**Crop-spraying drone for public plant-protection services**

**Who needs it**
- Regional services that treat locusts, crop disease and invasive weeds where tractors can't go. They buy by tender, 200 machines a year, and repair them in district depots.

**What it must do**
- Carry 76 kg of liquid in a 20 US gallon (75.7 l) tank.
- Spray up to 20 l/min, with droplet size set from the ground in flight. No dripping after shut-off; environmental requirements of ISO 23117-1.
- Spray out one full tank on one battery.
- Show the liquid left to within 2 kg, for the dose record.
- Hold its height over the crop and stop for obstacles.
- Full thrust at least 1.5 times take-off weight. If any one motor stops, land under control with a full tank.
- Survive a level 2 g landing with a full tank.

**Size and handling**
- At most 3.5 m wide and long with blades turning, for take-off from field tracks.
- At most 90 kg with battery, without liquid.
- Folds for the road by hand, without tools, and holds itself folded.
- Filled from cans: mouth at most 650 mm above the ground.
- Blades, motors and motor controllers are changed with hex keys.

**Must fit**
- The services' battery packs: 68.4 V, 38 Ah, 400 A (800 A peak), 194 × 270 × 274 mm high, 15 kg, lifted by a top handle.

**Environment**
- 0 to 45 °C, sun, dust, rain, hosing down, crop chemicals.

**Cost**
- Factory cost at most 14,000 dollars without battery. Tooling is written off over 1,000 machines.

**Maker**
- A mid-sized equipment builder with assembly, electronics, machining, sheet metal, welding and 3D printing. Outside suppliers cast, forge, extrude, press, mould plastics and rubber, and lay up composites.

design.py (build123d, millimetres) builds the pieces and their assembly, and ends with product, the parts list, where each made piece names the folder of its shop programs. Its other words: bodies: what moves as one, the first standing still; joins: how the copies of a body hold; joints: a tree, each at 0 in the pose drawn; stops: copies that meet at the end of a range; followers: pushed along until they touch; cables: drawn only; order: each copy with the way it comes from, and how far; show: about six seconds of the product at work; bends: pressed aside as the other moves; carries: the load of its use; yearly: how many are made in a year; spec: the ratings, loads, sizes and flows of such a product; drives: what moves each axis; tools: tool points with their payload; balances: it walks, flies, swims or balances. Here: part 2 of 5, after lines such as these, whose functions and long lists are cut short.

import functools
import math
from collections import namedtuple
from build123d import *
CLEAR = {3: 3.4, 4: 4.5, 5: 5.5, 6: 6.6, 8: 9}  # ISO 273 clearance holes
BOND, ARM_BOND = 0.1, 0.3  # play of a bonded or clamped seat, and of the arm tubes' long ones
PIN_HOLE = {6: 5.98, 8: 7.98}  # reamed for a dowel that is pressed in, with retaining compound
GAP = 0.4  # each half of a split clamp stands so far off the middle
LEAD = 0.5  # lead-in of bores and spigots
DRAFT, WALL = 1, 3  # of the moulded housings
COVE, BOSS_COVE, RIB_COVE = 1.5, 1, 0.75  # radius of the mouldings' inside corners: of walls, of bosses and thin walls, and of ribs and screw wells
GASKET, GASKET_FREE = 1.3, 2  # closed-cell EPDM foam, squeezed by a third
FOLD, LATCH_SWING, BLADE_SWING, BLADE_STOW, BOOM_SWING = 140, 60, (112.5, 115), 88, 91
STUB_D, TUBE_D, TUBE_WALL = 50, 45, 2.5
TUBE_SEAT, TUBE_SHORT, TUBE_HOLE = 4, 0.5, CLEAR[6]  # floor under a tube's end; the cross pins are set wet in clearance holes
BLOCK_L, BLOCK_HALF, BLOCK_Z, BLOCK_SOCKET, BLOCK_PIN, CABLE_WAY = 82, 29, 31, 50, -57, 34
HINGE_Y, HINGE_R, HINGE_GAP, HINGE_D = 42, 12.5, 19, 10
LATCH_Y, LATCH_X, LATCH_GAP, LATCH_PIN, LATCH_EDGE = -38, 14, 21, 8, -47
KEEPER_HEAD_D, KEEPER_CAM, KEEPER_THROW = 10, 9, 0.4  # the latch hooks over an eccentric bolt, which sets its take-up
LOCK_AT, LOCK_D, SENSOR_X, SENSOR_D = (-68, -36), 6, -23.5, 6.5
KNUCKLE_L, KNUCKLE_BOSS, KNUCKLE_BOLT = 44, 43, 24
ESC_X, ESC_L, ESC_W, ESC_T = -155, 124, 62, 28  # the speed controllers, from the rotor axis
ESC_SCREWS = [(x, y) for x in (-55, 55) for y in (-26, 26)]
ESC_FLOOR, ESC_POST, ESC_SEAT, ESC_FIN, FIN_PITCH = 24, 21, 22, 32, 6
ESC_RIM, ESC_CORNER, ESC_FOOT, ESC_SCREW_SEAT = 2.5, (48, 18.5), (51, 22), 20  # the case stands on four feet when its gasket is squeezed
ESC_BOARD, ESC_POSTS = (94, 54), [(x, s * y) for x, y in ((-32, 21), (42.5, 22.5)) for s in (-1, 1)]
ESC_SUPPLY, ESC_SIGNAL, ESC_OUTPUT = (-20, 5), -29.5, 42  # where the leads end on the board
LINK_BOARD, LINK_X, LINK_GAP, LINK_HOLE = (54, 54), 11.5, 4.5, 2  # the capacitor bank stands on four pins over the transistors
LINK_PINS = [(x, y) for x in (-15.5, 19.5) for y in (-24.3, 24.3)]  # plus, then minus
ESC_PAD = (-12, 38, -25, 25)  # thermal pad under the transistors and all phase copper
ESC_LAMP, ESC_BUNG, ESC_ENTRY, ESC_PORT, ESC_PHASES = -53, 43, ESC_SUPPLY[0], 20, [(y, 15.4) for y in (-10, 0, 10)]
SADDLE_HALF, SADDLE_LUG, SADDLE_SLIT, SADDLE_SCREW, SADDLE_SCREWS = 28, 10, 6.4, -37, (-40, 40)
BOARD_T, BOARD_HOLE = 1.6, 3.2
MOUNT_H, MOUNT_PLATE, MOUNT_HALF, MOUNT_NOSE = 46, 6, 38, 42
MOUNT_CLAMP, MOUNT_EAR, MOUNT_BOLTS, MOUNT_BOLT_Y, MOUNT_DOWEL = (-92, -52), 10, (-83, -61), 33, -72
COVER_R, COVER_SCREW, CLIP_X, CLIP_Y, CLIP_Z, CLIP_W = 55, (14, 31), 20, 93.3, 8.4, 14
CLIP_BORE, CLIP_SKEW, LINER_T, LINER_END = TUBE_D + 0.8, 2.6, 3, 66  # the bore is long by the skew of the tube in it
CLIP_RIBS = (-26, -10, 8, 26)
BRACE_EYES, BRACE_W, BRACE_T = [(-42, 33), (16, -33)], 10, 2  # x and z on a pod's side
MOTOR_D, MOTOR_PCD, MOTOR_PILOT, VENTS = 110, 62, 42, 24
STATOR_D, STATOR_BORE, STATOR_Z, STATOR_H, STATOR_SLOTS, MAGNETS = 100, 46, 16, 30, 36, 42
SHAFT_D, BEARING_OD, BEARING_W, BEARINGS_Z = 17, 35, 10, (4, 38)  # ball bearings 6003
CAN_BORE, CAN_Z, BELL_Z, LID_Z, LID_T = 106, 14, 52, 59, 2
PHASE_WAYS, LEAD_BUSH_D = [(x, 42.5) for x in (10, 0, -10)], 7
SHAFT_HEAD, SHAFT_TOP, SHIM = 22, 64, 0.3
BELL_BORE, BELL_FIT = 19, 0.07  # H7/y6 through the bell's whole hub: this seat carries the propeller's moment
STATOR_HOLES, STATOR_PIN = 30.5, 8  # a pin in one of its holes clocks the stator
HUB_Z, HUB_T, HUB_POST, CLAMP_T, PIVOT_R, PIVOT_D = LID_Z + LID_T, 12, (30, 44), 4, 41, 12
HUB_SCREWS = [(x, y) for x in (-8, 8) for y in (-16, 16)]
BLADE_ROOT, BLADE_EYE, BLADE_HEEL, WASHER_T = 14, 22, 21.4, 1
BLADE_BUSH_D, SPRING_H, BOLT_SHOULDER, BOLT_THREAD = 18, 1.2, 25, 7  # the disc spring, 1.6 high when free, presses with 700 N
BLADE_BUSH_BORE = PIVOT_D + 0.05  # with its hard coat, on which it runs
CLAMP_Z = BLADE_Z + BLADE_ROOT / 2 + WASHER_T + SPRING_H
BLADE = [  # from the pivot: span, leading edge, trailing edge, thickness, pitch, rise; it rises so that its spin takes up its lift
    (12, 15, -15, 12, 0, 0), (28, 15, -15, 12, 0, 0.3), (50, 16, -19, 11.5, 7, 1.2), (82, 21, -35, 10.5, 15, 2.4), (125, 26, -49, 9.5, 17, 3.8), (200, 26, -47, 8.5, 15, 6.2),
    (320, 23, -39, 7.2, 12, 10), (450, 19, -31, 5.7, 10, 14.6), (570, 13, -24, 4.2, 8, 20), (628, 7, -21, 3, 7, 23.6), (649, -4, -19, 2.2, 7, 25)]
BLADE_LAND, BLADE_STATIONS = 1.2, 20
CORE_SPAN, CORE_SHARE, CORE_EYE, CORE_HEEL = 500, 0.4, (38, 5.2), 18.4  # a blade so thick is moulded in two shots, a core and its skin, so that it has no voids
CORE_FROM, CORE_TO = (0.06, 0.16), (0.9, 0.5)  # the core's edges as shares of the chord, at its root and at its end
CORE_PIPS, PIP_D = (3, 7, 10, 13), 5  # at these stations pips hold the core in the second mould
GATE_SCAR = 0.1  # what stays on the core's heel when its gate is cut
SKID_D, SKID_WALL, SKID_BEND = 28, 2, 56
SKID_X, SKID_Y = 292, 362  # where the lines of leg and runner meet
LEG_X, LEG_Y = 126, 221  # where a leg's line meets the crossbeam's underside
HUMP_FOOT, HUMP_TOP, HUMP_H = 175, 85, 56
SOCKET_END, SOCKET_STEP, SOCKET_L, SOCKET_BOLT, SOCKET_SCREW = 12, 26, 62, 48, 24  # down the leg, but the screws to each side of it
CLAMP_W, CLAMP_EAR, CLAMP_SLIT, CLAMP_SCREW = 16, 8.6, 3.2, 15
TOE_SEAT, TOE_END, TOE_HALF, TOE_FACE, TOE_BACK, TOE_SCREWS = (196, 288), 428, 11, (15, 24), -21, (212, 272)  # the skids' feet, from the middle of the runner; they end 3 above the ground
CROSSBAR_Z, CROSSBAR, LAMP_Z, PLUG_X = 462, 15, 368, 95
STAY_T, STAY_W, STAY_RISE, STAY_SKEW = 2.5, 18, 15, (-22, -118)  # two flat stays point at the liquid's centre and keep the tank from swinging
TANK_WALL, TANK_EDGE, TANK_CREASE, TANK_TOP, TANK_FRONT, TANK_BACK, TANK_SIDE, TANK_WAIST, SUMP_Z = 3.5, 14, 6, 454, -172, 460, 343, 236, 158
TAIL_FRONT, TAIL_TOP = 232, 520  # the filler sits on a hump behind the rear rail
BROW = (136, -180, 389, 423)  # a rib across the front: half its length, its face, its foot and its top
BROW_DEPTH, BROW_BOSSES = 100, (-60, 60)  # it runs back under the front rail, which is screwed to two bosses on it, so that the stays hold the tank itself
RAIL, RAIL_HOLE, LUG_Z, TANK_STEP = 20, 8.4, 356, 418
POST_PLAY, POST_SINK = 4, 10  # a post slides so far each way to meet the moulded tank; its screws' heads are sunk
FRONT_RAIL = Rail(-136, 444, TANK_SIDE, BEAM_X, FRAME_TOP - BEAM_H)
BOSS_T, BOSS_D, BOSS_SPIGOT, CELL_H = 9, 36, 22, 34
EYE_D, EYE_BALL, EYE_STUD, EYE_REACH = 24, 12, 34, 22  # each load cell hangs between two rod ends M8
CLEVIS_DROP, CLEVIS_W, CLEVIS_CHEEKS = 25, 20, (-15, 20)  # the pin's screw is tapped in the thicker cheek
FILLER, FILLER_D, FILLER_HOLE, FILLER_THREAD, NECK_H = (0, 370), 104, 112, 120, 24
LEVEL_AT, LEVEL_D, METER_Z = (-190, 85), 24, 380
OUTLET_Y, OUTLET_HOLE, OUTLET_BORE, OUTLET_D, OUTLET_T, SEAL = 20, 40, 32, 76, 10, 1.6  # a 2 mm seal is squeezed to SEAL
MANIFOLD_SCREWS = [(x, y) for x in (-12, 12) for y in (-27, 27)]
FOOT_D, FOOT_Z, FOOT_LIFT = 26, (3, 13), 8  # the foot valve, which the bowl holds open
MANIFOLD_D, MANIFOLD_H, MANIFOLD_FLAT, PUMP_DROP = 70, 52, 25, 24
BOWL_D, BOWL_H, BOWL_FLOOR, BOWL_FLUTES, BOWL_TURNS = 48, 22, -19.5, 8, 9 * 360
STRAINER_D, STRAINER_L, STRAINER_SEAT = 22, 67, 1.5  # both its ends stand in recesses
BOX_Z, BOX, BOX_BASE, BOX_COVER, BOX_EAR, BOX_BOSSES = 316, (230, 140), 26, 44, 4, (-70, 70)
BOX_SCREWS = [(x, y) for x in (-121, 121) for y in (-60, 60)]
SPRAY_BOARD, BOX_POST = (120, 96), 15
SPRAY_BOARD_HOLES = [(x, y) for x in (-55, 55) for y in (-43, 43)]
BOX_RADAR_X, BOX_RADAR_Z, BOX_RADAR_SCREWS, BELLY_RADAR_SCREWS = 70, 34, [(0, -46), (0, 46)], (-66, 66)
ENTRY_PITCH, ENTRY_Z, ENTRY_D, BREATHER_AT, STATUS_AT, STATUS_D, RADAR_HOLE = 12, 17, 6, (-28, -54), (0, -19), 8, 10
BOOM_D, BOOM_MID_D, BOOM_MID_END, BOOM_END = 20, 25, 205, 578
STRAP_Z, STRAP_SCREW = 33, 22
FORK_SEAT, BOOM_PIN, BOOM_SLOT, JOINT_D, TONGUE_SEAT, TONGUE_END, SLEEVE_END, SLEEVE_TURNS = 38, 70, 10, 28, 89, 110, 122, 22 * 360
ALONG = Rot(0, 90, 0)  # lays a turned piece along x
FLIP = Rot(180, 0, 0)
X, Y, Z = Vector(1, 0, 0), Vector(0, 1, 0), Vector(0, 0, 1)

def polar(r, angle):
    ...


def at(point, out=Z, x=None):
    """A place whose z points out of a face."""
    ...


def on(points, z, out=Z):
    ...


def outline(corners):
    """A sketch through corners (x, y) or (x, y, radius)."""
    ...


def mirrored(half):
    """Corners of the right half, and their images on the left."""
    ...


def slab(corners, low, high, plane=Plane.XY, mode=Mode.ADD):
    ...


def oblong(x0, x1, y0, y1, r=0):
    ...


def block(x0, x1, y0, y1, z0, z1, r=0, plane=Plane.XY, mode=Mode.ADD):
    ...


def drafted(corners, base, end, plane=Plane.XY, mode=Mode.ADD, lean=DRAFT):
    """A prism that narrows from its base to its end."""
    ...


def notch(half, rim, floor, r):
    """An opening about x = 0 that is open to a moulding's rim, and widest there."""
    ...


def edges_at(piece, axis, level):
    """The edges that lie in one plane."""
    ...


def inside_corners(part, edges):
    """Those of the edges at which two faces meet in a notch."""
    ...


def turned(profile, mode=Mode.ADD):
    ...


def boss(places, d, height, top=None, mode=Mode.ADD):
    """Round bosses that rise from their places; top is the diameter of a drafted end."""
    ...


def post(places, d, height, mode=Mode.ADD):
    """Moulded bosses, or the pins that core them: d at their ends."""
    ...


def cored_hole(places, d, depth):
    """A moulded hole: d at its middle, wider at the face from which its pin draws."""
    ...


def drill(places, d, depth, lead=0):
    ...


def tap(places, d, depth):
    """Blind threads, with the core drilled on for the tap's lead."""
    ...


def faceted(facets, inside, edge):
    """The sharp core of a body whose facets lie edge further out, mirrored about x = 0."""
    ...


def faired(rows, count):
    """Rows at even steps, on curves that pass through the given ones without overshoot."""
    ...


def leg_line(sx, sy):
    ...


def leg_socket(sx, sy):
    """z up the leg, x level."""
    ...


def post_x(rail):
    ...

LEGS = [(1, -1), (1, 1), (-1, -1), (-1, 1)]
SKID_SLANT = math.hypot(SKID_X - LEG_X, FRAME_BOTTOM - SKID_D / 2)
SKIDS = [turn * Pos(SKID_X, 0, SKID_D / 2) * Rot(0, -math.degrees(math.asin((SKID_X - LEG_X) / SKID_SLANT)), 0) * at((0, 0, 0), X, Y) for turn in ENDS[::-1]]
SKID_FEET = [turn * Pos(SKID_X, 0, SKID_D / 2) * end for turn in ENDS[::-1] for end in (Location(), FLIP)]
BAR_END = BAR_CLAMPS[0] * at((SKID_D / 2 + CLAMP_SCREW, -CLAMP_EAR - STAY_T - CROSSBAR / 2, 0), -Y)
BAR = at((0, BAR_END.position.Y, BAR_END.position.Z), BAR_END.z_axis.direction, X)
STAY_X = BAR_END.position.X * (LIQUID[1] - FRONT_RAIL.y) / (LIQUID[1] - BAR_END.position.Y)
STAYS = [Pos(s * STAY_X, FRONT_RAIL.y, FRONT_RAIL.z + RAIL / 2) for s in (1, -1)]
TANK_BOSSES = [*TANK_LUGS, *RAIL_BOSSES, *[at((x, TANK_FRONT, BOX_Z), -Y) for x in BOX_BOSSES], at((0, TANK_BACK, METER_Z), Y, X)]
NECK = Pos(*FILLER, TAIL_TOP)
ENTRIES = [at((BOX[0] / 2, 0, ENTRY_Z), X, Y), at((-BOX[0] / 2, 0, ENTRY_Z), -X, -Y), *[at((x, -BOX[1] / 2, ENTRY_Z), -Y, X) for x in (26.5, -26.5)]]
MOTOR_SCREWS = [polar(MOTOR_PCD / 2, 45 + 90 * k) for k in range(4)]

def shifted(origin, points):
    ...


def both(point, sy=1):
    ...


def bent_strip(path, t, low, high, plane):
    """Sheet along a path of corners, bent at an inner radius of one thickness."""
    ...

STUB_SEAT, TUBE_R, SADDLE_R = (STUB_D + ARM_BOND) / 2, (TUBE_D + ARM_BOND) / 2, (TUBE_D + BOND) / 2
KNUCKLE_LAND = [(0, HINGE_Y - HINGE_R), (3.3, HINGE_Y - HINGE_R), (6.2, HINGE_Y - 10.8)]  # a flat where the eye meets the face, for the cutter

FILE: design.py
def make_hinge_block():
    z, half = BLOCK_Z, BLOCK_HALF
    with BuildPart() as part:
        slab([(half, -z + 6), (half, z - 6), (half - 6, z), (LATCH_EDGE + 6, z), (LATCH_EDGE, z - 6), (LATCH_EDGE, -z + 6), (LATCH_EDGE + 6, -z), (half - 6, -z)], -BLOCK_L, 0, Plane.YZ)
        block(-BLOCK_L, 0, LATCH_EDGE, -half, -LATCH_GAP, LATCH_GAP, mode=Mode.SUBTRACT)  # the lever lies in this channel
        for s in (1, -1):
            low, high = sorted((s * HINGE_GAP, s * z))
            slab([(-52, half - 6), (0, half - 6), *KNUCKLE_LAND, (-6, HINGE_Y + 10.9), (-44, half, 12), (-52, half)], low, high)
            boss([Pos(0, HINGE_Y, low)], 2 * HINGE_R, high - low)
        drill([at((-BLOCK_L, 0, 0), -X)], 2 * STUB_SEAT, BLOCK_SOCKET, LEAD)
        drill([at((0, 0, 0), X)], CABLE_WAY, BLOCK_L, 1)
        for point, d in (((0, HINGE_Y), HINGE_D), ((BLOCK_PIN, 0), PIN_HOLE[6]), (LOCK_AT, LOCK_D + 0.2)):
            drill(on([point], z), d, 2 * z)
        drill(on([(-LATCH_X, LATCH_Y)], z), KEEPER_HEAD_D, z)
        drill(on([(-LATCH_X, LATCH_Y)], -z, -Z), LATCH_PIN, z)
        drill([at((SENSOR_X, -half, 0), -Y)], SENSOR_D + BOND, half - 10)
    return part.part


def make_knuckle():
    z, half, reach = BLOCK_Z, BLOCK_HALF, HINGE_Y - BLOCK_HALF
    heel = Vector(0, HINGE_Y) + Vector(*polar(reach, 270 - FOLD))  # the tongue's flat meets the block when the arm is folded
    nose = heel + Vector(*polar(reach, 180 - FOLD))
    with BuildPart() as part:
        boss([ALONG], 2 * KNUCKLE_BOSS, KNUCKLE_L)
        block(0, KNUCKLE_L, -half, half, -50, 50, mode=Mode.INTERSECT)
        for s in (1, -1):
            slab([(0, s * z), (8, s * z, 7), (12, s * 50), (0, s * 50)], -half, half, Plane.XZ, Mode.SUBTRACT)
            slab([(KNUCKLE_L, s * z), (38, s * 50), (KNUCKLE_L, s * 50)], -half, half, Plane.XZ, Mode.SUBTRACT)
            low, high = sorted((s * LATCH_GAP, s * z))
            slab([(2, -17), (2, LATCH_EDGE, 6), (26, LATCH_EDGE, 6), (KNUCKLE_L, -half), (KNUCKLE_L, -17)], low, high)
        tongue = HINGE_GAP - 1.1  # room for the bushes' flanges
        slab([(0, half - 1), (KNUCKLE_L, half - 1), (KNUCKLE_L, half), (KNUCKLE_L - 6, half, 10), (nose.X, nose.Y), (heel.X, heel.Y), *shifted((0, HINGE_Y), [polar(HINGE_R, 286 - FOLD)]), *[(-x, y) for x, y in KNUCKLE_LAND[::-1]]], -tongue, tongue)
        boss([Pos(0, HINGE_Y, -tongue)], 2 * HINGE_R, 2 * tongue)
        drill([at((KNUCKLE_L, 0, 0), X)], 2 * TUBE_R, KNUCKLE_L - TUBE_SEAT, LEAD)
        drill([at((0, 0, 0), -X)], CABLE_WAY, TUBE_SEAT, 1)
        drill(on([(0, HINGE_Y)], z), 12, 2 * z)  # seat of the flanged bushes
        drill(on([(LATCH_X, LATCH_Y)], z), PIN_HOLE[LATCH_PIN], 2 * z)
        drill(on([(KNUCKLE_BOLT, 0)], KNUCKLE_BOSS), 11, 6)
        drill(on([(KNUCKLE_BOLT, 0)], KNUCKLE_BOSS), CLEAR[6], KNUCKLE_BOSS)
        drill(on([(KNUCKLE_BOLT, 0)], -KNUCKLE_BOSS, -Z), 6, KNUCKLE_BOSS)
    return part.part


def make_latch_lever():
    """Drawn about its pivot. The hook's back is a ramp that rides over the keeper; the heel meets the knuckle when it is open."""
    z, keeper, room = LATCH_GAP - 0.2, -2 * LATCH_X, -BLOCK_HALF - LATCH_Y
    lock = (LOCK_AT[0] - LATCH_X, LOCK_AT[1] - LATCH_Y)
    heel = polar(12, math.degrees(math.asin(room / 12)) - LATCH_SWING)
    with BuildPart() as lever:
        back = [(-96, -9, 1.5), (-62, -9, 10), (-44, -12.5, 10), (-14, -12.5, 10), (-2, -9, 10), (6, -9, 3)]  # deep behind the hook
        slab([*back, heel, (7, 4.8, 4), (3, 8, 3), (keeper - 13, 8, 2), (keeper - 32, -4, 5), (lock[0] + 7, -4, 5), (lock[0] + 7, room, 6), (lock[0] - 7, room, 6), (lock[0] - 7, -4, 4), (-96, -4, 1.5)], -z, z)
        slot = keeper - KEEPER_CAM / 2  # the hook bears here
        slab([(slot, 10), (slot, -5.6, 4.5), (slot + 11, -5.6, 4.5), (slot + 11, 10)], -z, z, mode=Mode.SUBTRACT)
        slab([(slot - 1.5, 8), (slot, 5), (slot, 8)], -z, z, mode=Mode.SUBTRACT)
        drill(on([(0, 0)], z), LATCH_PIN + 0.05, 2 * z)
        drill(on([lock], z), LOCK_D + 0.2, 2 * z)
    return lever.part


def saddle_section():
    """The extrusion that carries two controllers: a ring between two cheeks."""
    w, h = SADDLE_HALF, ESC_W / 2
    ring = lambda a: polar(SADDLE_R + 3, a)
    with BuildSketch() as section:
        Circle(SADDLE_R + 3)
        add(outline(mirrored([(SADDLE_LUG, SADDLE_SCREW - 7, 1), (SADDLE_LUG, -15)])))
        for s in (1, -1):
            cheek = [(w, -h, 1), (w, h, 1), (w - 6, h, 1), (w - 6, 21, 1), (w - 3, 18, 1), (w - 3, 12, 1.2), ring(30), (15, 0), ring(-30), (w - 3, -12, 1.2), (w - 3, -18, 1), (w - 6, -21, 1), (w - 6, -h, 1)]
            add(outline([(s * c[0], *c[1:]) for c in cheek]))
        Circle(SADDLE_R, mode=Mode.SUBTRACT)
    return section.sketch


def make_saddle():
    with BuildPart() as saddle:
        extrude(Plane.YZ * saddle_section(), ESC_L / 2, both=True)
        block(-ESC_L, ESC_L, -SADDLE_SLIT / 2, SADDLE_SLIT / 2, -60, 0, mode=Mode.SUBTRACT)
        for s in (1, -1):
            drill([at((x, s * SADDLE_HALF, z), Y * s) for x, z in ESC_SCREWS], 4, 6)
            drill([at((x, s * SADDLE_LUG, SADDLE_SCREW), Y * s) for x in SADDLE_SCREWS], CLEAR[5] if s < 0 else 5, SADDLE_LUG)
        drill([at((ESC_ENTRY, SADDLE_HALF, 0), Y)], ESC_PORT, 2 * SADDLE_HALF)
    return saddle.part


def controller_room(start, end):
    """The case's inside from start to end along x, where it runs round the screws' corners."""
    l, w, (x, y) = ESC_L / 2 - ESC_RIM, ESC_W / 2 - ESC_RIM, ESC_CORNER
    ends = [[(s * l, y, 4.5), (s * x, y, 3), (s * x, w, 4.5)] if to is None else [(to, w, 4.5)] for s, to in ((1, end), (-1, start))]
    half = [*ends[0], *ends[1][::-1]]
    return [*half, *[(x, -y, r) for x, y, r in reversed(half)]]


def controller_feet(z0, z1, play=0, mode=Mode.ADD):
    x, y = ESC_FOOT
    for sx, sy in LEGS:
        block(sx * (x - play), sx * ESC_L, sy * (y - play), sy * ESC_W, z0, z1, 3 + play, mode=mode)


def make_controller_case():
    """Open toward the saddle at z = 0."""
    l, w, rib = ESC_L / 2, ESC_W / 2, ESC_POSTS[0][0]
    with BuildPart() as case:
        block(-l, l, -w, w, 0, ESC_T, 4)
        with BuildPart(mode=Mode.SUBTRACT):
            block(-ESC_L, ESC_L, -ESC_W, ESC_W, 0, GASKET)
            controller_feet(0, GASKET, mode=Mode.SUBTRACT)
        block(-42, 31, -w, w, ESC_T, ESC_FIN)
        for k in range(7):
            block(-12 + k * FIN_PITCH, -8.5 + k * FIN_PITCH, -w, w, ESC_T, ESC_FIN, mode=Mode.SUBTRACT)
        block(-31.5, -28, -w, w, ESC_FIN - 1, ESC_FIN, mode=Mode.SUBTRACT)  # a groove across the plain band
        slab(controller_room(None, None), 0, ESC_POST, mode=Mode.SUBTRACT)  # the board lies on what is left of this floor: a rib and two corners
        slab(controller_room(rib + 4, ESC_PAD[1] + 1), 0, ESC_SEAT, mode=Mode.SUBTRACT)
        slab(controller_room(None, rib - 4), 0, ESC_FLOOR, mode=Mode.SUBTRACT)
        block(ESC_PAD[1] - 1, l - ESC_RIM, -ESC_CORNER[1], ESC_CORNER[1], 0, ESC_FLOOR, 4.5, mode=Mode.SUBTRACT)
        block(rib + 4, ESC_PAD[0] - 1, -13, 13, 0, ESC_FLOOR, 3.5, mode=Mode.SUBTRACT)  # clears the supply plugs' solder
        tap(on(ESC_POSTS, ESC_POST, -Z), 3, 4.3)
        for x, y in ESC_SCREWS:  # the screw heads sit in open corners
            block(x - math.copysign(5, x), 2 * x, y - math.copysign(5, y), 2 * y, ESC_SCREW_SEAT, ESC_FIN, 4.5, mode=Mode.SUBTRACT)
        drill(on(ESC_SCREWS, ESC_SCREW_SEAT), CLEAR[4], ESC_SCREW_SEAT)
        block(ESC_LAMP - 6, ESC_LAMP + 6, -19, 19, ESC_T - 1.5, ESC_T, 3.5, mode=Mode.SUBTRACT)
        drill(on([(ESC_LAMP, 0)], ESC_T), 4.5, ESC_T - ESC_FLOOR)
        block(ESC_BUNG - 5, ESC_BUNG + 5, -16, 16, ESC_FLOOR, ESC_T, 3.5, mode=Mode.SUBTRACT)  # reaches the phase terminals
        drill([at((l, y, z), X) for y, z in ESC_PHASES], LEAD_BUSH_D, ESC_RIM)
    return case.part


def make_controller_gasket():
    with BuildPart() as gasket:
        block(-ESC_L / 2, ESC_L / 2, -ESC_W / 2, ESC_W / 2, 0, GASKET_FREE)
        controller_feet(0, GASKET_FREE, 0.2, Mode.SUBTRACT)
        slab(controller_room(None, None), 0, GASKET_FREE, mode=Mode.SUBTRACT)
    return gasket.part


ESC_WIRES = [*[(ESC_SUPPLY[0], s * ESC_SUPPLY[1]) for s in (1, -1)], *[(ESC_OUTPUT, y) for y, _ in ESC_PHASES]]
ESC_PINS = shifted((LINK_X, 0), LINK_PINS)


def make_board(size, *holes):
    """holes: a diameter with its places."""
    with BuildPart() as board:
        block(-size[0] / 2, size[0] / 2, -size[1] / 2, size[1] / 2, 0, BOARD_T, 4)
        for d, places in holes:
            drill(on(places, BOARD_T), d, BOARD_T)
    return board.part


def make_motor_mount():
    """The upper half; the lower is the same piece turned over."""
    tail, stop = MOUNT_CLAMP
    h, w, nose = MOUNT_H, MOUNT_HALF, MOUNT_NOSE
    with BuildPart() as mount:
        slab([(stop, -w), (26, -w, 8), (nose, -22, 8), (nose, 22, 8), (26, w, 8), (stop, w)], GAP, h)
        slab([(stop + 6, 4 - w, 9), (23, 4 - w, 9), (nose - 10, -24, 9), (nose - 10, 24, 9), (23, w - 4, 9), (stop + 6, w - 4, 9)], 0, h - MOUNT_PLATE, mode=Mode.SUBTRACT)
        block(-36, 14, -w, w, 0, 24, mode=Mode.SUBTRACT)
        with BuildSketch(Plane.YZ.offset(tail)) as clamp:
            Circle(TUBE_D / 2 + 4)
            Rectangle(2 * w, 2 * MOUNT_EAR)
            fillet([v for v in clamp.vertices() if v.Y > 1 and abs(v.X) < w - 1], 6.2)
            split(bisect_by=Plane.XZ.offset(-GAP), keep=Keep.BOTTOM)
        extrude(amount=stop - tail)
        drill([at((tail, 0, 0), -X)], TUBE_D, stop - tail)
        drill([at((stop, 0, 0), -X)], TUBE_D - 9, 6)
        drill([Pos(0, 0, h)], MOTOR_PILOT, MOUNT_PLATE, LEAD)
        drill(on(MOTOR_SCREWS, h), CLEAR[5], MOUNT_PLATE)
        drill(on([(x, MOUNT_BOLT_Y) for x in MOUNT_BOLTS], MOUNT_EAR), CLEAR[5], MOUNT_EAR)
        drill(on([(x, -MOUNT_BOLT_Y) for x in MOUNT_BOLTS], MOUNT_EAR), 5, MOUNT_EAR)
        drill(on([(MOUNT_DOWEL, 0)], 28), PIN_HOLE[6], 10)
        drill([at((nose, s * COVER_SCREW[0], COVER_SCREW[1]), X) for s in (1, -1)], 4, 10)
        drill([at((x, math.copysign(w, z), abs(z)), Y * z) for x, z in BRACE_EYES], 4, 9)
    return mount.part


def make_pod_brace():
    """Ties the two halves of the mount together."""
    with BuildPart() as brace:
        with BuildSketch():
            SlotCenterPoint(Vector(BRACE_EYES[0]) / 2 + Vector(BRACE_EYES[1]) / 2, BRACE_EYES[0], BRACE_W)
        extrude(amount=BRACE_T)
        drill(on(BRACE_EYES, BRACE_T), CLEAR[4], BRACE_T)
    return brace.part


def about_the_clip(root, jaw):
    """The root's corners and their images about the arm, the jaw's and theirs about the clip's middle."""
    upper, lower = ([*[(c[0], s * c[1], *c[2:]) for c in root], *[(c[0], CLIP_Z + s * c[1], *c[2:]) for c in jaw]] for s in (1, -1))
    return [*upper, *reversed(lower)]


def pod_cover_skin(side):
    """Shields the mount's end. On a rear arm its clip, lined with rubber, is pushed over the folded front arm's tube."""
    y, z = COVER_SCREW
    jaw = [(CLIP_Y - 16, 31, 20), (CLIP_Y + 9, 29.6, 10), (CLIP_Y + 19, 34, 2), (CLIP_Y + 22, 29.4, 2), (CLIP_Y + 8, 23.5)]
    with BuildPart() as skin:
        boss([Pos(0, 0, -MOUNT_H)], 2 * COVER_R, 2 * MOUNT_H)
        drafted(oblong(-60, 60, 1 - MOUNT_H, MOUNT_H - 1), CLIP_X, COVER_R + 1, Plane.YZ, Mode.INTERSECT)
        with BuildSketch(Plane.YZ.offset(CLIP_X)):
            add(outline(about_the_clip([(30, 45), (CLIP_Y - 36, 45, 6)], jaw)))
            with Locations((CLIP_Y, CLIP_Z)):
                SlotCenterToCenter(CLIP_SKEW, CLIP_BORE + 2 * LINER_T, mode=Mode.SUBTRACT)
                Rectangle(12, 47, align=(Align.MIN, Align.CENTER), mode=Mode.SUBTRACT)
        extrude(amount=CLIP_W, taper=DRAFT)
        fillet(inside_corners(skin.part, edges_at(skin, Axis.X, CLIP_X + CLIP_W)), COVE)
        post([at((COVER_R, s * y, z), -X) for s in (1, -1)], 12.6, COVER_R - MOUNT_NOSE - 4, Mode.SUBTRACT)
        drafted(oblong(-y - 10, y + 10, -z - 10, -z + 10, 9.5), COVER_R, MOUNT_NOSE + 4, Plane.YZ, Mode.SUBTRACT)
        fillet(edges_at(skin, Axis.X, MOUNT_NOSE + 4), BOSS_COVE)
        if side < 0:
            mirror(about=Plane.XZ, mode=Mode.REPLACE)
    return skin.part


def make_pod_cover(side):
    y, z = COVER_SCREW
    with BuildPart() as cover:
        add(pod_cover_skin(side))
        with BuildPart(mode=Mode.SUBTRACT) as room:
            boss([Rot(0, 0, 180) * Pos(0, 0, -MOUNT_H)], 2 * (COVER_R - WALL), 2 * MOUNT_H)
            with BuildPart(mode=Mode.SUBTRACT):
                post([at((COVER_R, s * y, z), -X) for s in (1, -1)], 18, COVER_R - MOUNT_NOSE)
                drafted(oblong(-y - 13, y + 13, -z - 13, -z + 13, 12.5), COVER_R, MOUNT_NOSE, Plane.YZ)
            fillet(room.edges(Select.NEW), BOSS_COVE)
        with BuildPart(mode=Mode.SUBTRACT):  # the clip's root is cored out from behind, between ribs
            drafted(about_the_clip([(40, 42, 1), (CLIP_Y - 37, 42, 3)], [(CLIP_Y - y, z, r) for y, z, r in ((18, 28.8, 8), (9, 27.6, 0.7), (21, 21.5, 10), (29.7, 8, 10))]), CLIP_X, CLIP_X + CLIP_W - WALL, Plane.YZ)
            for rib in CLIP_RIBS:
                drafted(oblong(0, CLIP_Y, rib - 1, rib + 1), CLIP_X + CLIP_W, CLIP_X, Plane.YZ, Mode.SUBTRACT)
            if side < 0:
                mirror(about=Plane.XZ, mode=Mode.REPLACE)
        fillet(inside_corners(cover.part, cover.edges().filter_by_position(Axis.X, CLIP_X, CLIP_X + CLIP_W - 1)), RIB_COVE)
        cored_hole([at((MOUNT_NOSE, s * y, t * z), -X) for s in (1, -1) for t in (1, -1)], CLEAR[4], 4)
    return cover.part


# ---------------------------------------------------------------- motors and propellers

SEAT_R, TUBE_TOP, STATOR_SEAT = BEARING_OD / 2 - 0.01, BEARINGS_Z[1] + BEARING_W, STATOR_BORE / 2 - 0.03
MOTOR_BASE = [(SEAT_R + LEAD, -2), (MOTOR_PILOT / 2 - 0.03 - LEAD, -2), (MOTOR_PILOT / 2 - 0.03, LEAD - 2), (MOTOR_PILOT / 2 - 0.03, 0), (50, 0), (53, 3), (53, 9), (MOTOR_D / 2, 9), (MOTOR_D / 2, CAN_Z - 1), (25.5, CAN_Z - 1),
              (25.5, STATOR_Z), (STATOR_SEAT, STATOR_Z), (STATOR_SEAT, TUBE_TOP - 1), (STATOR_SEAT - LEAD, TUBE_TOP), (SEAT_R + LEAD, TUBE_TOP), (SEAT_R, TUBE_TOP - LEAD), (SEAT_R, BEARINGS_Z[1]),
              (15.5, BEARINGS_Z[1]), (15.5, BEARINGS_Z[0] + BEARING_W), (SEAT_R, BEARINGS_Z[0] + BEARING_W), (SEAT_R, LEAD - 2)]
ROTOR_CAN = [(CAN_BORE / 2, CAN_Z), (MOTOR_D / 2 - LEAD, CAN_Z), (MOTOR_D / 2, CAN_Z + LEAD), (MOTOR_D / 2, BELL_Z), (CAN_BORE / 2 + LEAD, BELL_Z), (CAN_BORE / 2, BELL_Z - LEAD)]
BELL_SPIGOT = CAN_BORE / 2 + 0.04  # knurled, and 0.08 tight in the can
ROTOR_BELL = [(BELL_BORE / 2, TUBE_TOP), (11, TUBE_TOP), (11, TUBE_TOP + 1.5), (24, TUBE_TOP + 1.5), (24, BELL_Z), (50.5, BELL_Z), (50.5, BELL_Z - 5),  # only its nose bears on the inner ring
              (BELL_SPIGOT - LEAD, BELL_Z - 5), (BELL_SPIGOT, BELL_Z - 4), (BELL_SPIGOT, BELL_Z), (MOTOR_D / 2, BELL_Z), (MOTOR_D / 2, LID_Z),
              (BELL_BORE / 2 + LEAD, LID_Z), (BELL_BORE / 2, LID_Z - LEAD)]
SHAFT_GROOVE = BEARINGS_Z[0] - SHIM  # to DIN 471; the shim is picked to leave no end play


def shaft_profile(stock=0):
    """Seats for the bearings and, tighter, for the bell; stock is what grinding takes off."""
    seat, tight, head = SHAFT_D / 2 + stock, (BELL_BORE + BELL_FIT) / 2 + stock, SHAFT_HEAD / 2 - 0.03
    return [(4.5, 0.5), (seat - LEAD, 0.5), (seat, 1), (seat, SHAFT_GROOVE - 1.1), (8.1, SHAFT_GROOVE - 1.1), (8.1, SHAFT_GROOVE), (seat, SHAFT_GROOVE), (seat, TUBE_TOP),
            (tight, TUBE_TOP + 1), (tight, LID_Z), (head, LID_Z), (head, SHAFT_TOP - LEAD), (head - LEAD, SHAFT_TOP), (4.5, SHAFT_TOP)]


def ring(inner, outer, low, high, mode=Mode.ADD):
    turned([(inner, low), (outer, low), (outer, high), (inner, high)], mode)


def radial_slots(count, inner, width, low, high, start=0):
    with BuildSketch() as slots:
        with PolarLocations(inner + 10, count, start):
            SlotOverall(20, width)
    extrude(Plane.XY.offset(low) * slots.sketch, high - low, mode=Mode.SUBTRACT)


def make_motor_base():
    with BuildPart() as base:
        turned(MOTOR_BASE)
        ring(25.5, 50, 10, CAN_Z, Mode.SUBTRACT)
        ring(37, 50, 4, 10, Mode.SUBTRACT)
        radial_slots(VENTS, 47.5, 6, 0, 6.5, 180 / VENTS)
        drill(on(MOTOR_SCREWS, 10), 5, 10)
        drill(on(PHASE_WAYS, 4), LEAD_BUSH_D, 4)
        drill(on([(STATOR_HOLES, 0)], 10), PIN_HOLE[STATOR_PIN], 10)
    return base.part


def make_rotor_bell():
    with BuildPart() as bell:
        turned(ROTOR_BELL)
        ring(24, 48, BELL_Z + 3, LID_Z, Mode.SUBTRACT)
        radial_slots(VENTS, 42, 7.5, BELL_Z + 3, LID_Z)  # what stands between them pumps the cooling air
        drill(on([polar(36.5, 60 * k) for k in range(6)], BELL_Z + 3), 18, 3)
        drill(on(HUB_SCREWS, LID_Z), 5, LID_Z - TUBE_TOP)
    return bell.part


def make_motor_lid():
    with BuildPart() as lid:
        ring(SHAFT_HEAD / 2 + 0.2, MOTOR_D / 2 + 1.5, 0, LID_T)
        drill(on(HUB_SCREWS, LID_T), CLEAR[5], LID_T)
    return lid.part


def hub_plan(waist):
    end = PIVOT_R + BLADE_EYE - 2
    return mirrored([(22, -waist, 20), (end, -15, 14), (end, 15, 14), (22, waist, 20)])


def make_propeller_hub():
    top = CLAMP_Z - HUB_Z
    with BuildPart() as hub:
        slab(hub_plan(24), 0, HUB_T)
        block(-HUB_POST[0] / 2, HUB_POST[0] / 2, -HUB_POST[1] / 2, HUB_POST[1] / 2, HUB_T, top, 6)  # the blades fold against this post
        drill([at((0, 0, 0), -Z)], SHAFT_HEAD, top, LEAD)
        drill(on(HUB_SCREWS, top), CLEAR[5], top)
        drill(on(both((PIVOT_R, 0)), HUB_T), 8, HUB_T)
        drill(on(both((PIVOT_R, 0)), HUB_T), PIVOT_D, BOLT_SHOULDER - (top + CLAMP_T - HUB_T))  # the bolt's shoulder is tightened on this floor
    return hub.part


def make_blade_clamp():
    with BuildPart() as clamp:
        slab(hub_plan(24), 0, CLAMP_T)
        drill(on(HUB_SCREWS, CLAMP_T), CLEAR[5], CLAMP_T)
        drill(on(both((PIVOT_R, 0)), CLAMP_T), PIVOT_D, CLAMP_T)
        drill([Pos(0, 0, CLAMP_T)], 16, CLAMP_T)
    return clamp.part


def blade_line(row, share, side=0):
    """A point at that share of the chord, on the upper (1) or lower (-1) face or midway."""
    x, lead, trail, thick, pitch, rise = row
    y = lead + (trail - lead) * share
    foil = min(1, pitch / 7 if x < 100 else 1)  # the shank's oval turns into a cambered foil
    swell = (1 - foil) * 2 * math.sqrt(share * (1 - share)) + foil * 2.6 * math.sqrt(share) * (1 - share)
    camber = foil * 0.16 * (lead - trail) * share * (1 - share)
    return Vector(x, y, rise + y * math.tan(math.radians(pitch)) + camber + side * (BLADE_LAND + (thick - BLADE_LAND) * swell) / 2)


def blade_section(row, start=0, end=1, depth=1):
    shares = [start + (end - start) * s for s in (0, 0.06, 0.2, 0.4, 0.6, 0.8, 0.94, 1)]
    upper, lower = ([blade_line(row, s, side) for s in shares] for side in (depth, -depth))
    steps = list(range(len(shares)))
    return Face(Wire([Edge.make_spline(upper, parameters=steps), Edge.make_line(upper[-1], lower[-1]), Edge.make_spline(lower[::-1], parameters=steps), Edge.make_line(lower[0], upper[0])]))


def blade_bush_profile(bore=BLADE_BUSH_BORE):
    """The groove keys it in the core that is moulded round it.."""
    r, z = BLADE_BUSH_D / 2, BLADE_ROOT / 2
    return [(bore / 2, -z), (r, -z), (r, -2), (r - 1, -2), (r - 1, 2), (r, 2), (r, z), (bore / 2, z)]

@functools.cache
def blade_skin():
    with BuildPart() as skin:
        loft([blade_section(row) for row in faired(BLADE, BLADE_STATIONS)])
        boss([Rot(0, 0, 180), Rot(0, 180, 0)], 2 * BLADE_EYE, BLADE_ROOT / 2, 2 * BLADE_EYE - 0.3)
        split(bisect_by=Plane.YZ.offset(-BLADE_HEEL))  # a flat for the gate
    return skin.part


@functools.cache
def blade_room():
    """What the core takes; its pips run on through the skin."""
    rows, (d, t) = [row for row in faired(BLADE, BLADE_STATIONS) if row[0] < CORE_SPAN], CORE_EYE
    with BuildPart() as room:
        loft([blade_section(row, *[a + (b - a) * row[0] / CORE_SPAN for a, b in (CORE_FROM, CORE_TO)], CORE_SHARE) for row in rows])
        with BuildPart() as eye:
            boss([Rot(0, 0, 180), Rot(0, 180, 0)], d, t / 2, d - 0.1)
            fillet([*edges_at(eye, Axis.Z, t / 2), *edges_at(eye, Axis.Z, -t / 2)], BOSS_COVE)
        split(bisect_by=Plane.YZ.offset(-CORE_HEEL - GATE_SCAR))
        post([Pos(blade_line(rows[k], 0.35)) * turn for k in CORE_PIPS for turn in (Location(), FLIP)], PIP_D, BLADE_ROOT / 2)
    return room.part


def make_blade_core(sense, scar=0):
    with BuildPart() as core:
        add(blade_room())
        add(blade_skin(), mode=Mode.INTERSECT)
        split(bisect_by=Plane.YZ.offset(-CORE_HEEL - scar))
        turned(blade_bush_profile(0), Mode.SUBTRACT)
        if sense < 0:
            mirror(about=Plane.XZ, mode=Mode.REPLACE)
    return core.part


def make_blade(sense):
    """sense 1 turns anticlockwise, seen from above."""
    with BuildPart() as blade:
        add(blade_skin())
        add(blade_room(), mode=Mode.SUBTRACT)
        turned(blade_bush_profile(0), Mode.SUBTRACT)
        if sense < 0:
            mirror(about=Plane.XZ, mode=Mode.REPLACE)
    return blade.part


# ---------------------------------------------------------------- landing gear

SKID_TOP = Vector(LEG_Y, SKID_SLANT) + Vector(SKID_Y - LEG_Y, -SKID_SLANT).normalized() * SOCKET_END
SKID_PATH = mirrored([(SKID_TOP.X, SKID_TOP.Y), (SKID_Y, 0), (HUMP_FOOT, 0), (HUMP_TOP, HUMP_H)])
SOCKET_CROSS = at((0, 0, -SOCKET_BOLT), X)
SKID_CROSSES = [*[leg_socket(*leg) * SOCKET_CROSS for leg in LEGS[:2]], *[foot * at((0, y, 0), X) for foot in SKID_FEET[:2] for y in TOE_SCREWS]]
SKID_HOLES = [SKIDS[0].inverse() * cross * Pos(0, 0, SKID_D / 2) for cross in SKID_CROSSES]


def make_skid():
    with BuildPart() as skid:
        with BuildLine() as path:
            FilletPolyline(*SKID_PATH, radius=SKID_BEND)
        with BuildSketch(Plane(path.line @ 0, z_dir=path.line % 0)):
            Circle(SKID_D / 2)
            Circle(SKID_D / 2 - SKID_WALL, mode=Mode.SUBTRACT)
        sweep()
        drill([hole * Pos(0, 0, 1) for hole in SKID_HOLES], CLEAR[6], SKID_D + 2)
    return skid.part


def make_skid_foot():
    """Reaches out beyond the leg. It is alike above and below, so that one piece fits all four ends."""
    (y0, y1), (x0, x1) = TOE_SEAT, TOE_FACE
    with BuildPart() as foot:
        slab([(y0, -TOE_HALF), (TOE_END, -TOE_HALF, 8), (TOE_END, TOE_HALF, 8), (y0, TOE_HALF)], x0, x1, Plane.YZ)
        block(y0, y1, -TOE_HALF, TOE_HALF, 0, x0, plane=Plane.YZ)
        drill([at((0, TOE_END, 0), Y)], SKID_D, TOE_END)
        drill([at((x1, y, 0), X) for y in TOE_SCREWS], CLEAR[6], x1)
    return foot.part


def make_foot_saddle():
    """Takes the foot's screws on the runner's inner side."""
    y0, y1 = TOE_SEAT
    with BuildPart() as saddle:
        block(y0, y1, -TOE_HALF, TOE_HALF, TOE_BACK, 0, plane=Plane.YZ)
        drill([at((0, y1 + 1, 0), Y)], SKID_D, y1)
        drill([at((0, y, 0), X) for y in TOE_SCREWS], 6, -TOE_BACK)
    return saddle.part


SOCKET_FACE = leg_socket(1, 1).inverse() * at(leg_line(1, 1)[0], Z, leg_socket(1, 1).x_axis.direction)  # lies under the crossbeam


def make_leg_socket():
    with BuildPart() as socket:
        block(-SOCKET_SCREW - 9, SOCKET_SCREW + 9, -19, 19, -SOCKET_STEP, 10, 9)
        block(-18, 18, -18, 18, -SOCKET_L, -SOCKET_STEP, 11)
        split(bisect_by=Plane(SOCKET_FACE), keep=Keep.BOTTOM)
        drill([at((0, 0, -SOCKET_L), -Z)], SKID_D + 2 * BOND, SOCKET_L - SOCKET_END, 1)
        tap([SOCKET_FACE * Pos(x, 0, 0) for x in (-SOCKET_SCREW, SOCKET_SCREW)], 8, 16)
        drill([SOCKET_CROSS * Pos(0, 0, 18)], CLEAR[6], 36)
    return socket.part


def clamp_screw(bore, under=0):
    return at((bore / 2 + CLAMP_SCREW, -CLAMP_EAR - under, 0), -Y)


def make_slit_clamp(bore):
    end = bore / 2 + CLAMP_SCREW + 7
    with BuildPart() as clamp:
        with BuildSketch(Plane.XY.offset(-CLAMP_W / 2)) as plan:
            Circle(bore / 2 + 4)
            Rectangle(end, 2 * CLAMP_EAR, align=(Align.MIN, Align.CENTER))
            fillet([v for v in plan.vertices() if 1 < v.X < end - 1 and abs(v.Y) > 1], 3.2)
            Circle(bore / 2, mode=Mode.SUBTRACT)
            Rectangle(end, CLAMP_SLIT, align=(Align.MIN, Align.CENTER), mode=Mode.SUBTRACT)
        extrude(amount=CLAMP_W)
        drill([clamp_screw(bore)], 5, 2 * CLAMP_EAR)
        drill([clamp_screw(bore)], CLEAR[5], CLAMP_EAR)
    return clamp.part


BAR_HALF = BAR_END.position.X + 8


def make_crossbar():
    with BuildPart() as bar:
        Box(2 * BAR_HALF, CROSSBAR, CROSSBAR)
        drill(on(both((BAR_END.position.X, 0)), CROSSBAR / 2), CLEAR[5], CROSSBAR)
    return bar.part


STAY_EYE = STAYS[0].inverse() * Pos(BAR_END.position) * Location((0, 0, 0), BAR.orientation) * Pos(0, 0, -(CROSSBAR + STAY_T) / 2)  # between the crossbar and its clamp
STAY_PATH = [(8, STAY_T / 2), (-16, STAY_T / 2), *[tuple((STAY_EYE * Pos(0, y, 0)).position)[1:] for y in (STAY_RISE, -8)]]


def make_stay(side):
    out, w = STAY_EYE.position.X, STAY_W / 2
    middle = [(0, STAY_PATH[0][0] + 1), (0, STAY_SKEW[0]), (out, STAY_SKEW[1]), (out, STAY_PATH[-1][0] - 9)]
    with BuildPart() as stay:
        bent_strip(STAY_PATH, STAY_T, -w, out + w, Plane.YZ)
        slab([*[(x + w, y) for x, y in middle], *[(x - w, y) for x, y in middle[::-1]]], -40, 40, mode=Mode.INTERSECT)
        drill([Pos(0, 0, STAY_T), STAY_EYE * Pos(0, 0, STAY_T / 2)], CLEAR[5], STAY_T)
        if side < 0:
            mirror(about=Plane.YZ, mode=Mode.REPLACE)
    return stay.part


# ---------------------------------------------------------------- tank


def level(z):
    return [(0, 0, z), (1, 0, z), (0, 1, z)]


def across(a, b):
    """A facet along x through two points (y, z)."""
    return [(0, *a), (1, *a), (0, *b)]


def lengthwise(a, b):
    """A facet along y through two points (x, z)."""
    return [(a[0], 0, a[1]), (a[0], 1, a[1]), (b[0], 0, b[1])]


def upright(a, b):
    return [(*a, 0), (*a, 1), (*b, 0)]


FLANK = [upright((TANK_SIDE, 0), (TANK_SIDE, 1)), lengthwise((TANK_SIDE, 306), (284, 236)), lengthwise((284, 236), (150, 190))]
BELLY = [level(186), across((TANK_FRONT, 0), (TANK_FRONT, 1)), across((TANK_FRONT, 242), (-112, 186)), across((20, 186), (280, 226))]
HAUNCH = [upright((TANK_SIDE, 66), (TANK_WAIST, 196)), [(TANK_SIDE, 66, 320), (250, 180, 300), (280, 20, 234)], across((180, 0), (180, 1))]
TANK_LOBE = [*FLANK, upright((250, -238), (196, -164)), across((-238, 0), (-238, 1)), across((-100, 0), (-100, 1)), level(TANK_STEP - 4), upright((318, -238), (TANK_SIDE, -218)),
             [(318, -238, 366), (TANK_SIDE, -176, 400), (284, -222, 408)], across((-238, 384), (-214, TANK_STEP - 4)), across((-238, 280), (-160, 222)), [(250, -238, 350), (270, -238, 384), (216, -190, 404)]]
TANK_LUMPS = [
    ((0, 0, 330), [*FLANK, *BELLY, *HAUNCH, level(TANK_STEP), across((TANK_FRONT, 404), (-158, TANK_STEP)), lengthwise((TANK_SIDE, 400), (322, TANK_STEP))]),
    ((0, 0, 400), [FLANK[0], HAUNCH[0], HAUNCH[2], level(TANK_TOP), level(340), across((-118, 410), (-100, TANK_TOP)), lengthwise((TANK_SIDE, 424), (318, TANK_TOP))]),
    ((0, 100, 330), [FLANK[2], BELLY[0], BELLY[3], level(TANK_TOP), upright((TANK_WAIST, 0), (TANK_WAIST, 1)), across((-20, 0), (-20, 1)), across((236, TANK_TOP), (282, 250)),
                     [(TANK_WAIST, 262, 320), (TANK_WAIST, 120, 216), (150, 284, 226)]]),
    ((0, 300, 350), [level(TAIL_TOP), level(246), lengthwise((144, TANK_TOP), (182, 246)), lengthwise((144, TANK_TOP), (122, TAIL_TOP)), across((TAIL_FRONT, TANK_TOP), (TAIL_FRONT + 14, TAIL_TOP)),
                     across((TANK_BACK, 0), (TANK_BACK, 1)), across((290, 246), (TANK_BACK, 302))]),
    ((0, -160, 404), [level(BROW[2]), level(BROW[3]), across((BROW[1], 0), (BROW[1], 1)), across((BROW[1] + BROW_DEPTH, 0), (BROW[1] + BROW_DEPTH, 1)), upright((BROW[0], 0), (BROW[0], 1))]),
    ((0, 0, 200), [level(SUMP_Z), level(260), lengthwise((70, SUMP_Z), (128, 205)), across((-72, SUMP_Z), (-128, 225)), across((85, SUMP_Z), (150, 215))])]


def creases(part):
    sides = {}
    for face in part.faces():
        for edge in face.edges():
            sides.setdefault(edge, []).append(face)
    return [edge for edge, (a, *b) in sides.items() if b and any(a.normal_at(edge @ t).get_angle(b[0].normal_at(edge @ t)) > 1 for t in (0.1, 0.5, 0.9))]


@functools.cache
def tank_body(inset):
    with BuildPart() as body:
        for inside, facets in TANK_LUMPS:
            add(faceted(facets, inside, TANK_EDGE))
        lobe = faceted(TANK_LOBE, (300, -180, 330), TANK_EDGE)
        add([lobe, lobe.mirror(Plane.YZ)])
        offset(amount=TANK_EDGE - inset)
        fillet(creases(body.part), TANK_CREASE + inset)
    return body.part


TANK_HOLES = [*[(place, BOSS_SPIGOT) for place in TANK_BOSSES], (Pos(*LEVEL_AT, TANK_TOP), LEVEL_D), (at((0, OUTLET_Y, SUMP_Z), -Z), OUTLET_HOLE), (NECK, FILLER_HOLE)]


def make_tank():
    with BuildPart() as tank:
        add(tank_body(0))
        add(tank_body(TANK_WALL), mode=Mode.SUBTRACT)
        for place, d in TANK_HOLES:
            drill([place * Pos(0, 0, 1)], d, TANK_WALL + 3)
    return tank.part


# The fittings are spin-welded into the tank
TANK_BOSS = [(0, -8), (BOSS_SPIGOT / 2 - 1, -8), (BOSS_SPIGOT / 2, -7), (BOSS_SPIGOT / 2, 0), (BOSS_D / 2, 0), (BOSS_D / 2, BOSS_T - 2), (BOSS_D / 2 - 2, BOSS_T), (4.5, BOSS_T), (4.5, -5), (0, -5)]
FILLER_NECK = [(FILLER_D / 2, -6), (FILLER_HOLE / 2 - 1, -6), (FILLER_HOLE / 2, -5), (FILLER_HOLE / 2, 0), (66, 0), (66, 3), (57.5, 3), (57.5, 9), (FILLER_THREAD / 2, 9), (FILLER_THREAD / 2, NECK_H - 2), (58, NECK_H),
               (FILLER_D / 2 + 2, NECK_H), (FILLER_D / 2 + 2, NECK_H - 3), (FILLER_D / 2, NECK_H - 3)]  # thread M120 x 3
CAP_TOP = NECK_H + SEAL + 3.5
TANK_CAP = [(FILLER_THREAD / 2, 6), (67, 6), (67, CAP_TOP - 3), (64, CAP_TOP), (5, CAP_TOP), (5, NECK_H + SEAL), (60.5, NECK_H + SEAL), (60.5, NECK_H - 4), (FILLER_THREAD / 2, NECK_H - 4)]
OUTLET = [(OUTLET_BORE / 2, -TANK_WALL), (OUTLET_HOLE / 2 - LEAD, -TANK_WALL), (OUTLET_HOLE / 2, LEAD - TANK_WALL), (OUTLET_HOLE / 2, 0), (OUTLET_D / 2, 0), (OUTLET_D / 2, OUTLET_T),
          (23.5, OUTLET_T), (23.5, OUTLET_T - SEAL), (OUTLET_BORE / 2 + LEAD, OUTLET_T - SEAL), (OUTLET_BORE / 2, OUTLET_T - SEAL - LEAD)]
SPIGOT_R, STRAINER_R, BOWL_THREAD = OUTLET_BORE / 2 - 0.15, STRAINER_D / 2 + 0.15, 12 - MANIFOLD_H
MANIFOLD_BODY = [(21.6, -MANIFOLD_H), (MANIFOLD_D / 2 - 1, -MANIFOLD_H), (MANIFOLD_D / 2, 1 - MANIFOLD_H), (MANIFOLD_D / 2, 0), (SPIGOT_R, 0), (SPIGOT_R, FOOT_Z[1] - 1), (SPIGOT_R - 1, FOOT_Z[1]),
                 (FOOT_D / 2, FOOT_Z[1]), (FOOT_D / 2, FOOT_Z[0] + 3), (FOOT_D / 2 + 0.3, FOOT_Z[0] + 3), (FOOT_D / 2 + 0.3, FOOT_Z[0]), (10, FOOT_Z[0]),
                 (10, STRAINER_SEAT - 6), (STRAINER_R, STRAINER_SEAT - 6), (STRAINER_R, -6), (15, -6), (15, BOWL_THREAD + 3),
                 (18.3, BOWL_THREAD + 3), (18.3, BOWL_THREAD), (18, BOWL_THREAD), (18, SEAL - MANIFOLD_H), (21.6, SEAL - MANIFOLD_H)]  # threads M26 and M36 x 1.5
BOWL = [(0, -BOWL_H), (18, -BOWL_H), (BOWL_D / 2, 6 - BOWL_H), (BOWL_D / 2, 0), (19, 0), (19, 1.4), (16.8, 1.4), (16.8, 4.4), (18, 4.4), (18, 12), (17, 13), (14, 13), (14, BOWL_FLOOR + STRAINER_SEAT),
        (STRAINER_R, BOWL_FLOOR + STRAINER_SEAT), (STRAINER_R, BOWL_FLOOR), (0, BOWL_FLOOR)]  # thread M36 x 1.5


def make_tank_outlet():
    with BuildPart() as outlet:
        turned(OUTLET)
        drill(on(MANIFOLD_SCREWS, OUTLET_T), 6, 8.5)  # for inserts M5
    return outlet.part


def make_filter_bowl():
    with BuildPart() as bowl:
        turned(BOWL)
        drill(on([polar(BOWL_D / 2 + 3.5, 360 * k / BOWL_FLUTES) for k in range(BOWL_FLUTES)], -BOWL_H, -Z), 13, BOWL_H - 3)  # finger grips
    return bowl.part


def make_tank_cap():
    with BuildPart() as cap:
        turned(TANK_CAP)
        drill(on([polar(73, 20 * k) for k in range(18)], CAP_TOP), 18, CAP_TOP - 12)  # finger grips
    return cap.part


def make_manifold():
    with BuildPart() as manifold:
        turned(MANIFOLD_BODY)
        block(-MANIFOLD_FLAT, MANIFOLD_FLAT, -40, 40, -60, 20, mode=Mode.INTERSECT)
        drill([at((MANIFOLD_FLAT, 0, -PUMP_DROP), X)], 20, 2 * MANIFOLD_FLAT)  # the pumps' inlets, M20 x 1.5
        drill(on(MANIFOLD_SCREWS, 0), CLEAR[5], MANIFOLD_H)
    return manifold.part


def rail_half(rail):
    return post_x(rail) + RAIL / 2 + POST_PLAY


def post_ends(rail):
    return -14, rail.z - RAIL / 2 - LUG_Z


def make_rail(rail):
    """Solid; the links' holes lie on its neutral axis."""
    with BuildPart() as bar:
        Box(2 * rail_half(rail), RAIL, RAIL)
        drill([at((x, -RAIL / 2, 0), -Y) for x in (-rail.link, rail.link)], RAIL_HOLE, RAIL)
        for width, depth in ((CLEAR[8], RAIL), (14, POST_SINK)):
            with BuildSketch(Plane.XY.offset(RAIL / 2)):
                with Locations(*both((post_x(rail), 0))):
                    SlotCenterToCenter(2 * POST_PLAY, width)
            extrude(amount=-depth, mode=Mode.SUBTRACT)
        if rail == FRONT_RAIL:
            tap(on(both((STAY_X, 0)), RAIL / 2), 5, 12)
            drill(on([(x, 0) for x in BROW_BOSSES], RAIL / 2), CLEAR[8], RAIL)
    return bar.part


def make_post(rail):
    low, top = post_ends(rail)
    with BuildPart() as post:
        block(-RAIL / 2, RAIL / 2, -RAIL / 2, RAIL / 2, low, top)
        for d, depth in ((CLEAR[8], RAIL), (14, POST_SINK)):
            drill([at((RAIL / 2, 0, 0), X)], d, depth)
        tap([Pos(0, 0, top)], 8, 17)
    return post.part


def eye_heights(rail):
    """Of the rod ends over and under a load cell."""
    upper = rail.top - CLEVIS_DROP
    return upper, upper - CELL_H - 2 * EYE_REACH


def clevis_pin(z):
    return at((0, CLEVIS_CHEEKS[0], z), -Y)


def cheeks(z, gap, reach, way):
    """A gap between two cheeks that opens up (1) or down (-1), and the pin's hole across it."""
    block(-CLEVIS_W, CLEVIS_W, -gap / 2, gap / 2, z - way * reach, z + way * CLEVIS_W, mode=Mode.SUBTRACT)
    drill([clevis_pin(z)], 8, CLEVIS_CHEEKS[1] - CLEVIS_CHEEKS[0])
    drill([clevis_pin(z)], RAIL_HOLE, -CLEVIS_CHEEKS[0])


def make_clevis():
    r = CLEVIS_W / 2
    with BuildPart() as clevis:
        slab(mirrored([(r, 0), (r, -CLEVIS_DROP - r, 6)]), -CLEVIS_CHEEKS[1], -CLEVIS_CHEEKS[0], Plane.XZ)
        cheeks(-CLEVIS_DROP, EYE_BALL, EYE_D / 2 + 1, -1)
        drill([Location()], 8, CLEVIS_DROP - EYE_D / 2)
    return clevis.part


def make_link(rail):  # from a rail up to its load cell
    r, eye = CLEVIS_W / 2, eye_heights(rail)[1] - rail.z
    with BuildPart() as link:
        block(-r, r, -RAIL / 2, eye + r, -CLEVIS_CHEEKS[1], -CLEVIS_CHEEKS[0], 6, Plane.XZ)
        cheeks(eye, EYE_BALL, EYE_D / 2 + 1, 1)
        cheeks(0, RAIL + BOND, RAIL / 2 + 1.5, -1)
    return link.part


BOX_RADAR_POSTS = shifted((BOX_RADAR_X, 0), BOX_RADAR_SCREWS)
BOX_FEET = [at((x, -BOX[1] / 2 - 8, 20), -Y) for x in BELLY_RADAR_SCREWS]


def box_shape(inset, rim, end, edge=0):
    """The outside of the box or its cover, or drawn in by inset the room in it."""
    w, h = BOX[0] / 2 - inset, BOX[1] / 2 - inset
    with BuildPart() as shape:
        drafted(oblong(-w, w, -h, h, 12 - inset), rim, end - math.copysign(inset, end - rim))
        if edge:
            fillet(shape.faces().sort_by(Axis.Z)[-1 if end > rim else 0].edges(), edge - inset)
    return shape.part


def box_ears(base, end):
    for x, y in BOX_SCREWS:
        drafted(oblong(x - math.copysign(24, x), x + math.copysign(7, x), y - 9, y + 9, 6), base, end)


def spray_box_skin():
    with BuildPart() as skin:
        add(box_shape(0, BOX_BASE, 0, WALL + COVE))
        box_ears(BOX_BASE, BOX_BASE - WALL)
        post(on(BOX_SCREWS, BOX_BASE, -Z), 8, 12)
        fillet(inside_corners(skin.part, edges_at(skin, Axis.Z, BOX_BASE - WALL)), BOSS_COVE)
        post(on(BOX_RADAR_POSTS, 0), 3, BOX_RADAR_Z - 13, Mode.SUBTRACT)
    return skin.part


def entry_slot(grow=0):
    """Open to the rim, so that a grommet goes in with its leads and their plugs."""
    return notch(2 * ENTRY_PITCH + grow, BOX_BASE - ENTRY_Z, -8 - grow, 3 + grow)


def make_spray_box():
    with BuildPart() as box:
        add(spray_box_skin())
        add(box_shape(WALL, BOX_BASE, 0, WALL + COVE), mode=Mode.SUBTRACT)
        boss(on(both((BOX_BOSSES[1], 0)), WALL), 24, 5 - WALL, 16)
        for posts, top in ((SPRAY_BOARD_HOLES, BOX_POST), (BOX_RADAR_POSTS, BOX_RADAR_Z)):
            post(on(posts, WALL), 6.5, top - WALL)
            cored_hole(on(posts, top), 2.3, 11)
        fillet(inside_corners(box.part, edges_at(box, Axis.Z, WALL)), BOSS_COVE)
        post(on(BOX_RADAR_POSTS, 0), 3, BOX_RADAR_Z - 13, Mode.SUBTRACT)
        boss(on(BOX_SCREWS, BOX_BASE), 8, GASKET)  # the cover seats on these
        cored_hole(on(BOX_SCREWS, BOX_BASE + GASKET), 3.3, 12 + GASKET)
        cored_hole(on(both((BOX_BOSSES[1], 0)), 5), CLEAR[8], 5)
        for entry in ENTRIES:
            slab(entry_slot(), -WALL - 1, 1, Plane(entry), Mode.SUBTRACT)
    return box.part


def box_cover_skin():
    """z = 0 lies on the gasket."""
    with BuildPart() as skin:
        add(box_shape(0, 0, BOX_COVER, 6))
        box_ears(0, BOX_EAR)
        post([foot * Pos(0, 0, -9) for foot in BOX_FEET], 9, 9)
        for x0, x1 in ((-92, -76), (66, 90)):  # two sunk bands across the face
            drafted(oblong(x0, x1, -BOX[1], BOX[1]), BOX_COVER, BOX_COVER - 0.8, mode=Mode.SUBTRACT)
    return skin.part


def make_spray_box_cover():
    with BuildPart() as cover:
        add(box_cover_skin())
        add(box_shape(WALL, 0, BOX_COVER, 6), mode=Mode.SUBTRACT)
        drill(on([BREATHER_AT], BOX_COVER), 12, WALL)  # for the breather
        cored_hole(on(BOX_SCREWS, 0, -Z), CLEAR[4], BOX_EAR)
        cored_hole(BOX_FEET, 3.3, 10.5)
        drill(on([STATUS_AT], BOX_COVER), STATUS_D, WALL)
        drill([at((0, -BOX[1] / 2, 20), -Y)], RADAR_HOLE, WALL + 1)
    return cover.part


# ---------------------------------------------------------------- boom

FORK_END, SLEEVE_SEAT, SLEEVE_THREAD = BOOM_PIN + 12.4, FORK_SEAT + 3, TONGUE_END - 12  # thread M28 x 2
FORK = [(8, 10), (BOOM_MID_D / 2 - 1, 10), (BOOM_MID_D / 2 - 0.05, 11), (BOOM_MID_D / 2 - 0.05, FORK_SEAT), (19.5, FORK_SEAT), (19.5, SLEEVE_SEAT), (JOINT_D / 2, SLEEVE_SEAT), (JOINT_D / 2, FORK_END),
        (0, FORK_END), (0, 46), (8, 46)]
TONGUE = [(0, BOOM_PIN - 13), (JOINT_D / 2, BOOM_PIN - 13), (JOINT_D / 2, TONGUE_END - 1), (JOINT_D / 2 - 1, TONGUE_END), ((BOOM_D + BOND) / 2, TONGUE_END), ((BOOM_D + BOND) / 2, TONGUE_SEAT), (0, TONGUE_SEAT)]
SLEEVE = [(JOINT_D / 2 + 1, SLEEVE_SEAT), (18.5, SLEEVE_SEAT), (19.5, SLEEVE_SEAT + 1), (19.5, 90), (17, 114), (13, SLEEVE_END), (BOOM_D / 2 + 0.3, SLEEVE_END), (BOOM_D / 2 + 0.3, TONGUE_END + 4), (14.2, TONGUE_END + 4),
          (14.2, TONGUE_END), (JOINT_D / 2, TONGUE_END), (JOINT_D / 2, SLEEVE_THREAD), (JOINT_D / 2 + 0.1, SLEEVE_THREAD), (JOINT_D / 2 + 0.1, SLEEVE_SEAT + 1)]
STRAP_SCREWS = [at((x, 20, z), Y) for z in (-STRAP_Z, STRAP_Z) for x in (-STRAP_SCREW, STRAP_SCREW)]


def make_boom_fork():
    with BuildPart() as fork:
        turned(FORK)
        slab(mirrored([(20, 0), (20, BOOM_PIN - 7), (12.9, BOOM_PIN), (12.9, FORK_END, 12.2)]), -20, 20, Plane.YZ, Mode.INTERSECT)
        block(-BOOM_SLOT / 2, BOOM_SLOT / 2, -20, 20, BOOM_PIN - 15, BOOM_PIN + 15, mode=Mode.SUBTRACT)
        drill([at((15, 0, BOOM_PIN), X)], PIN_HOLE[6], 30)
    return fork.part
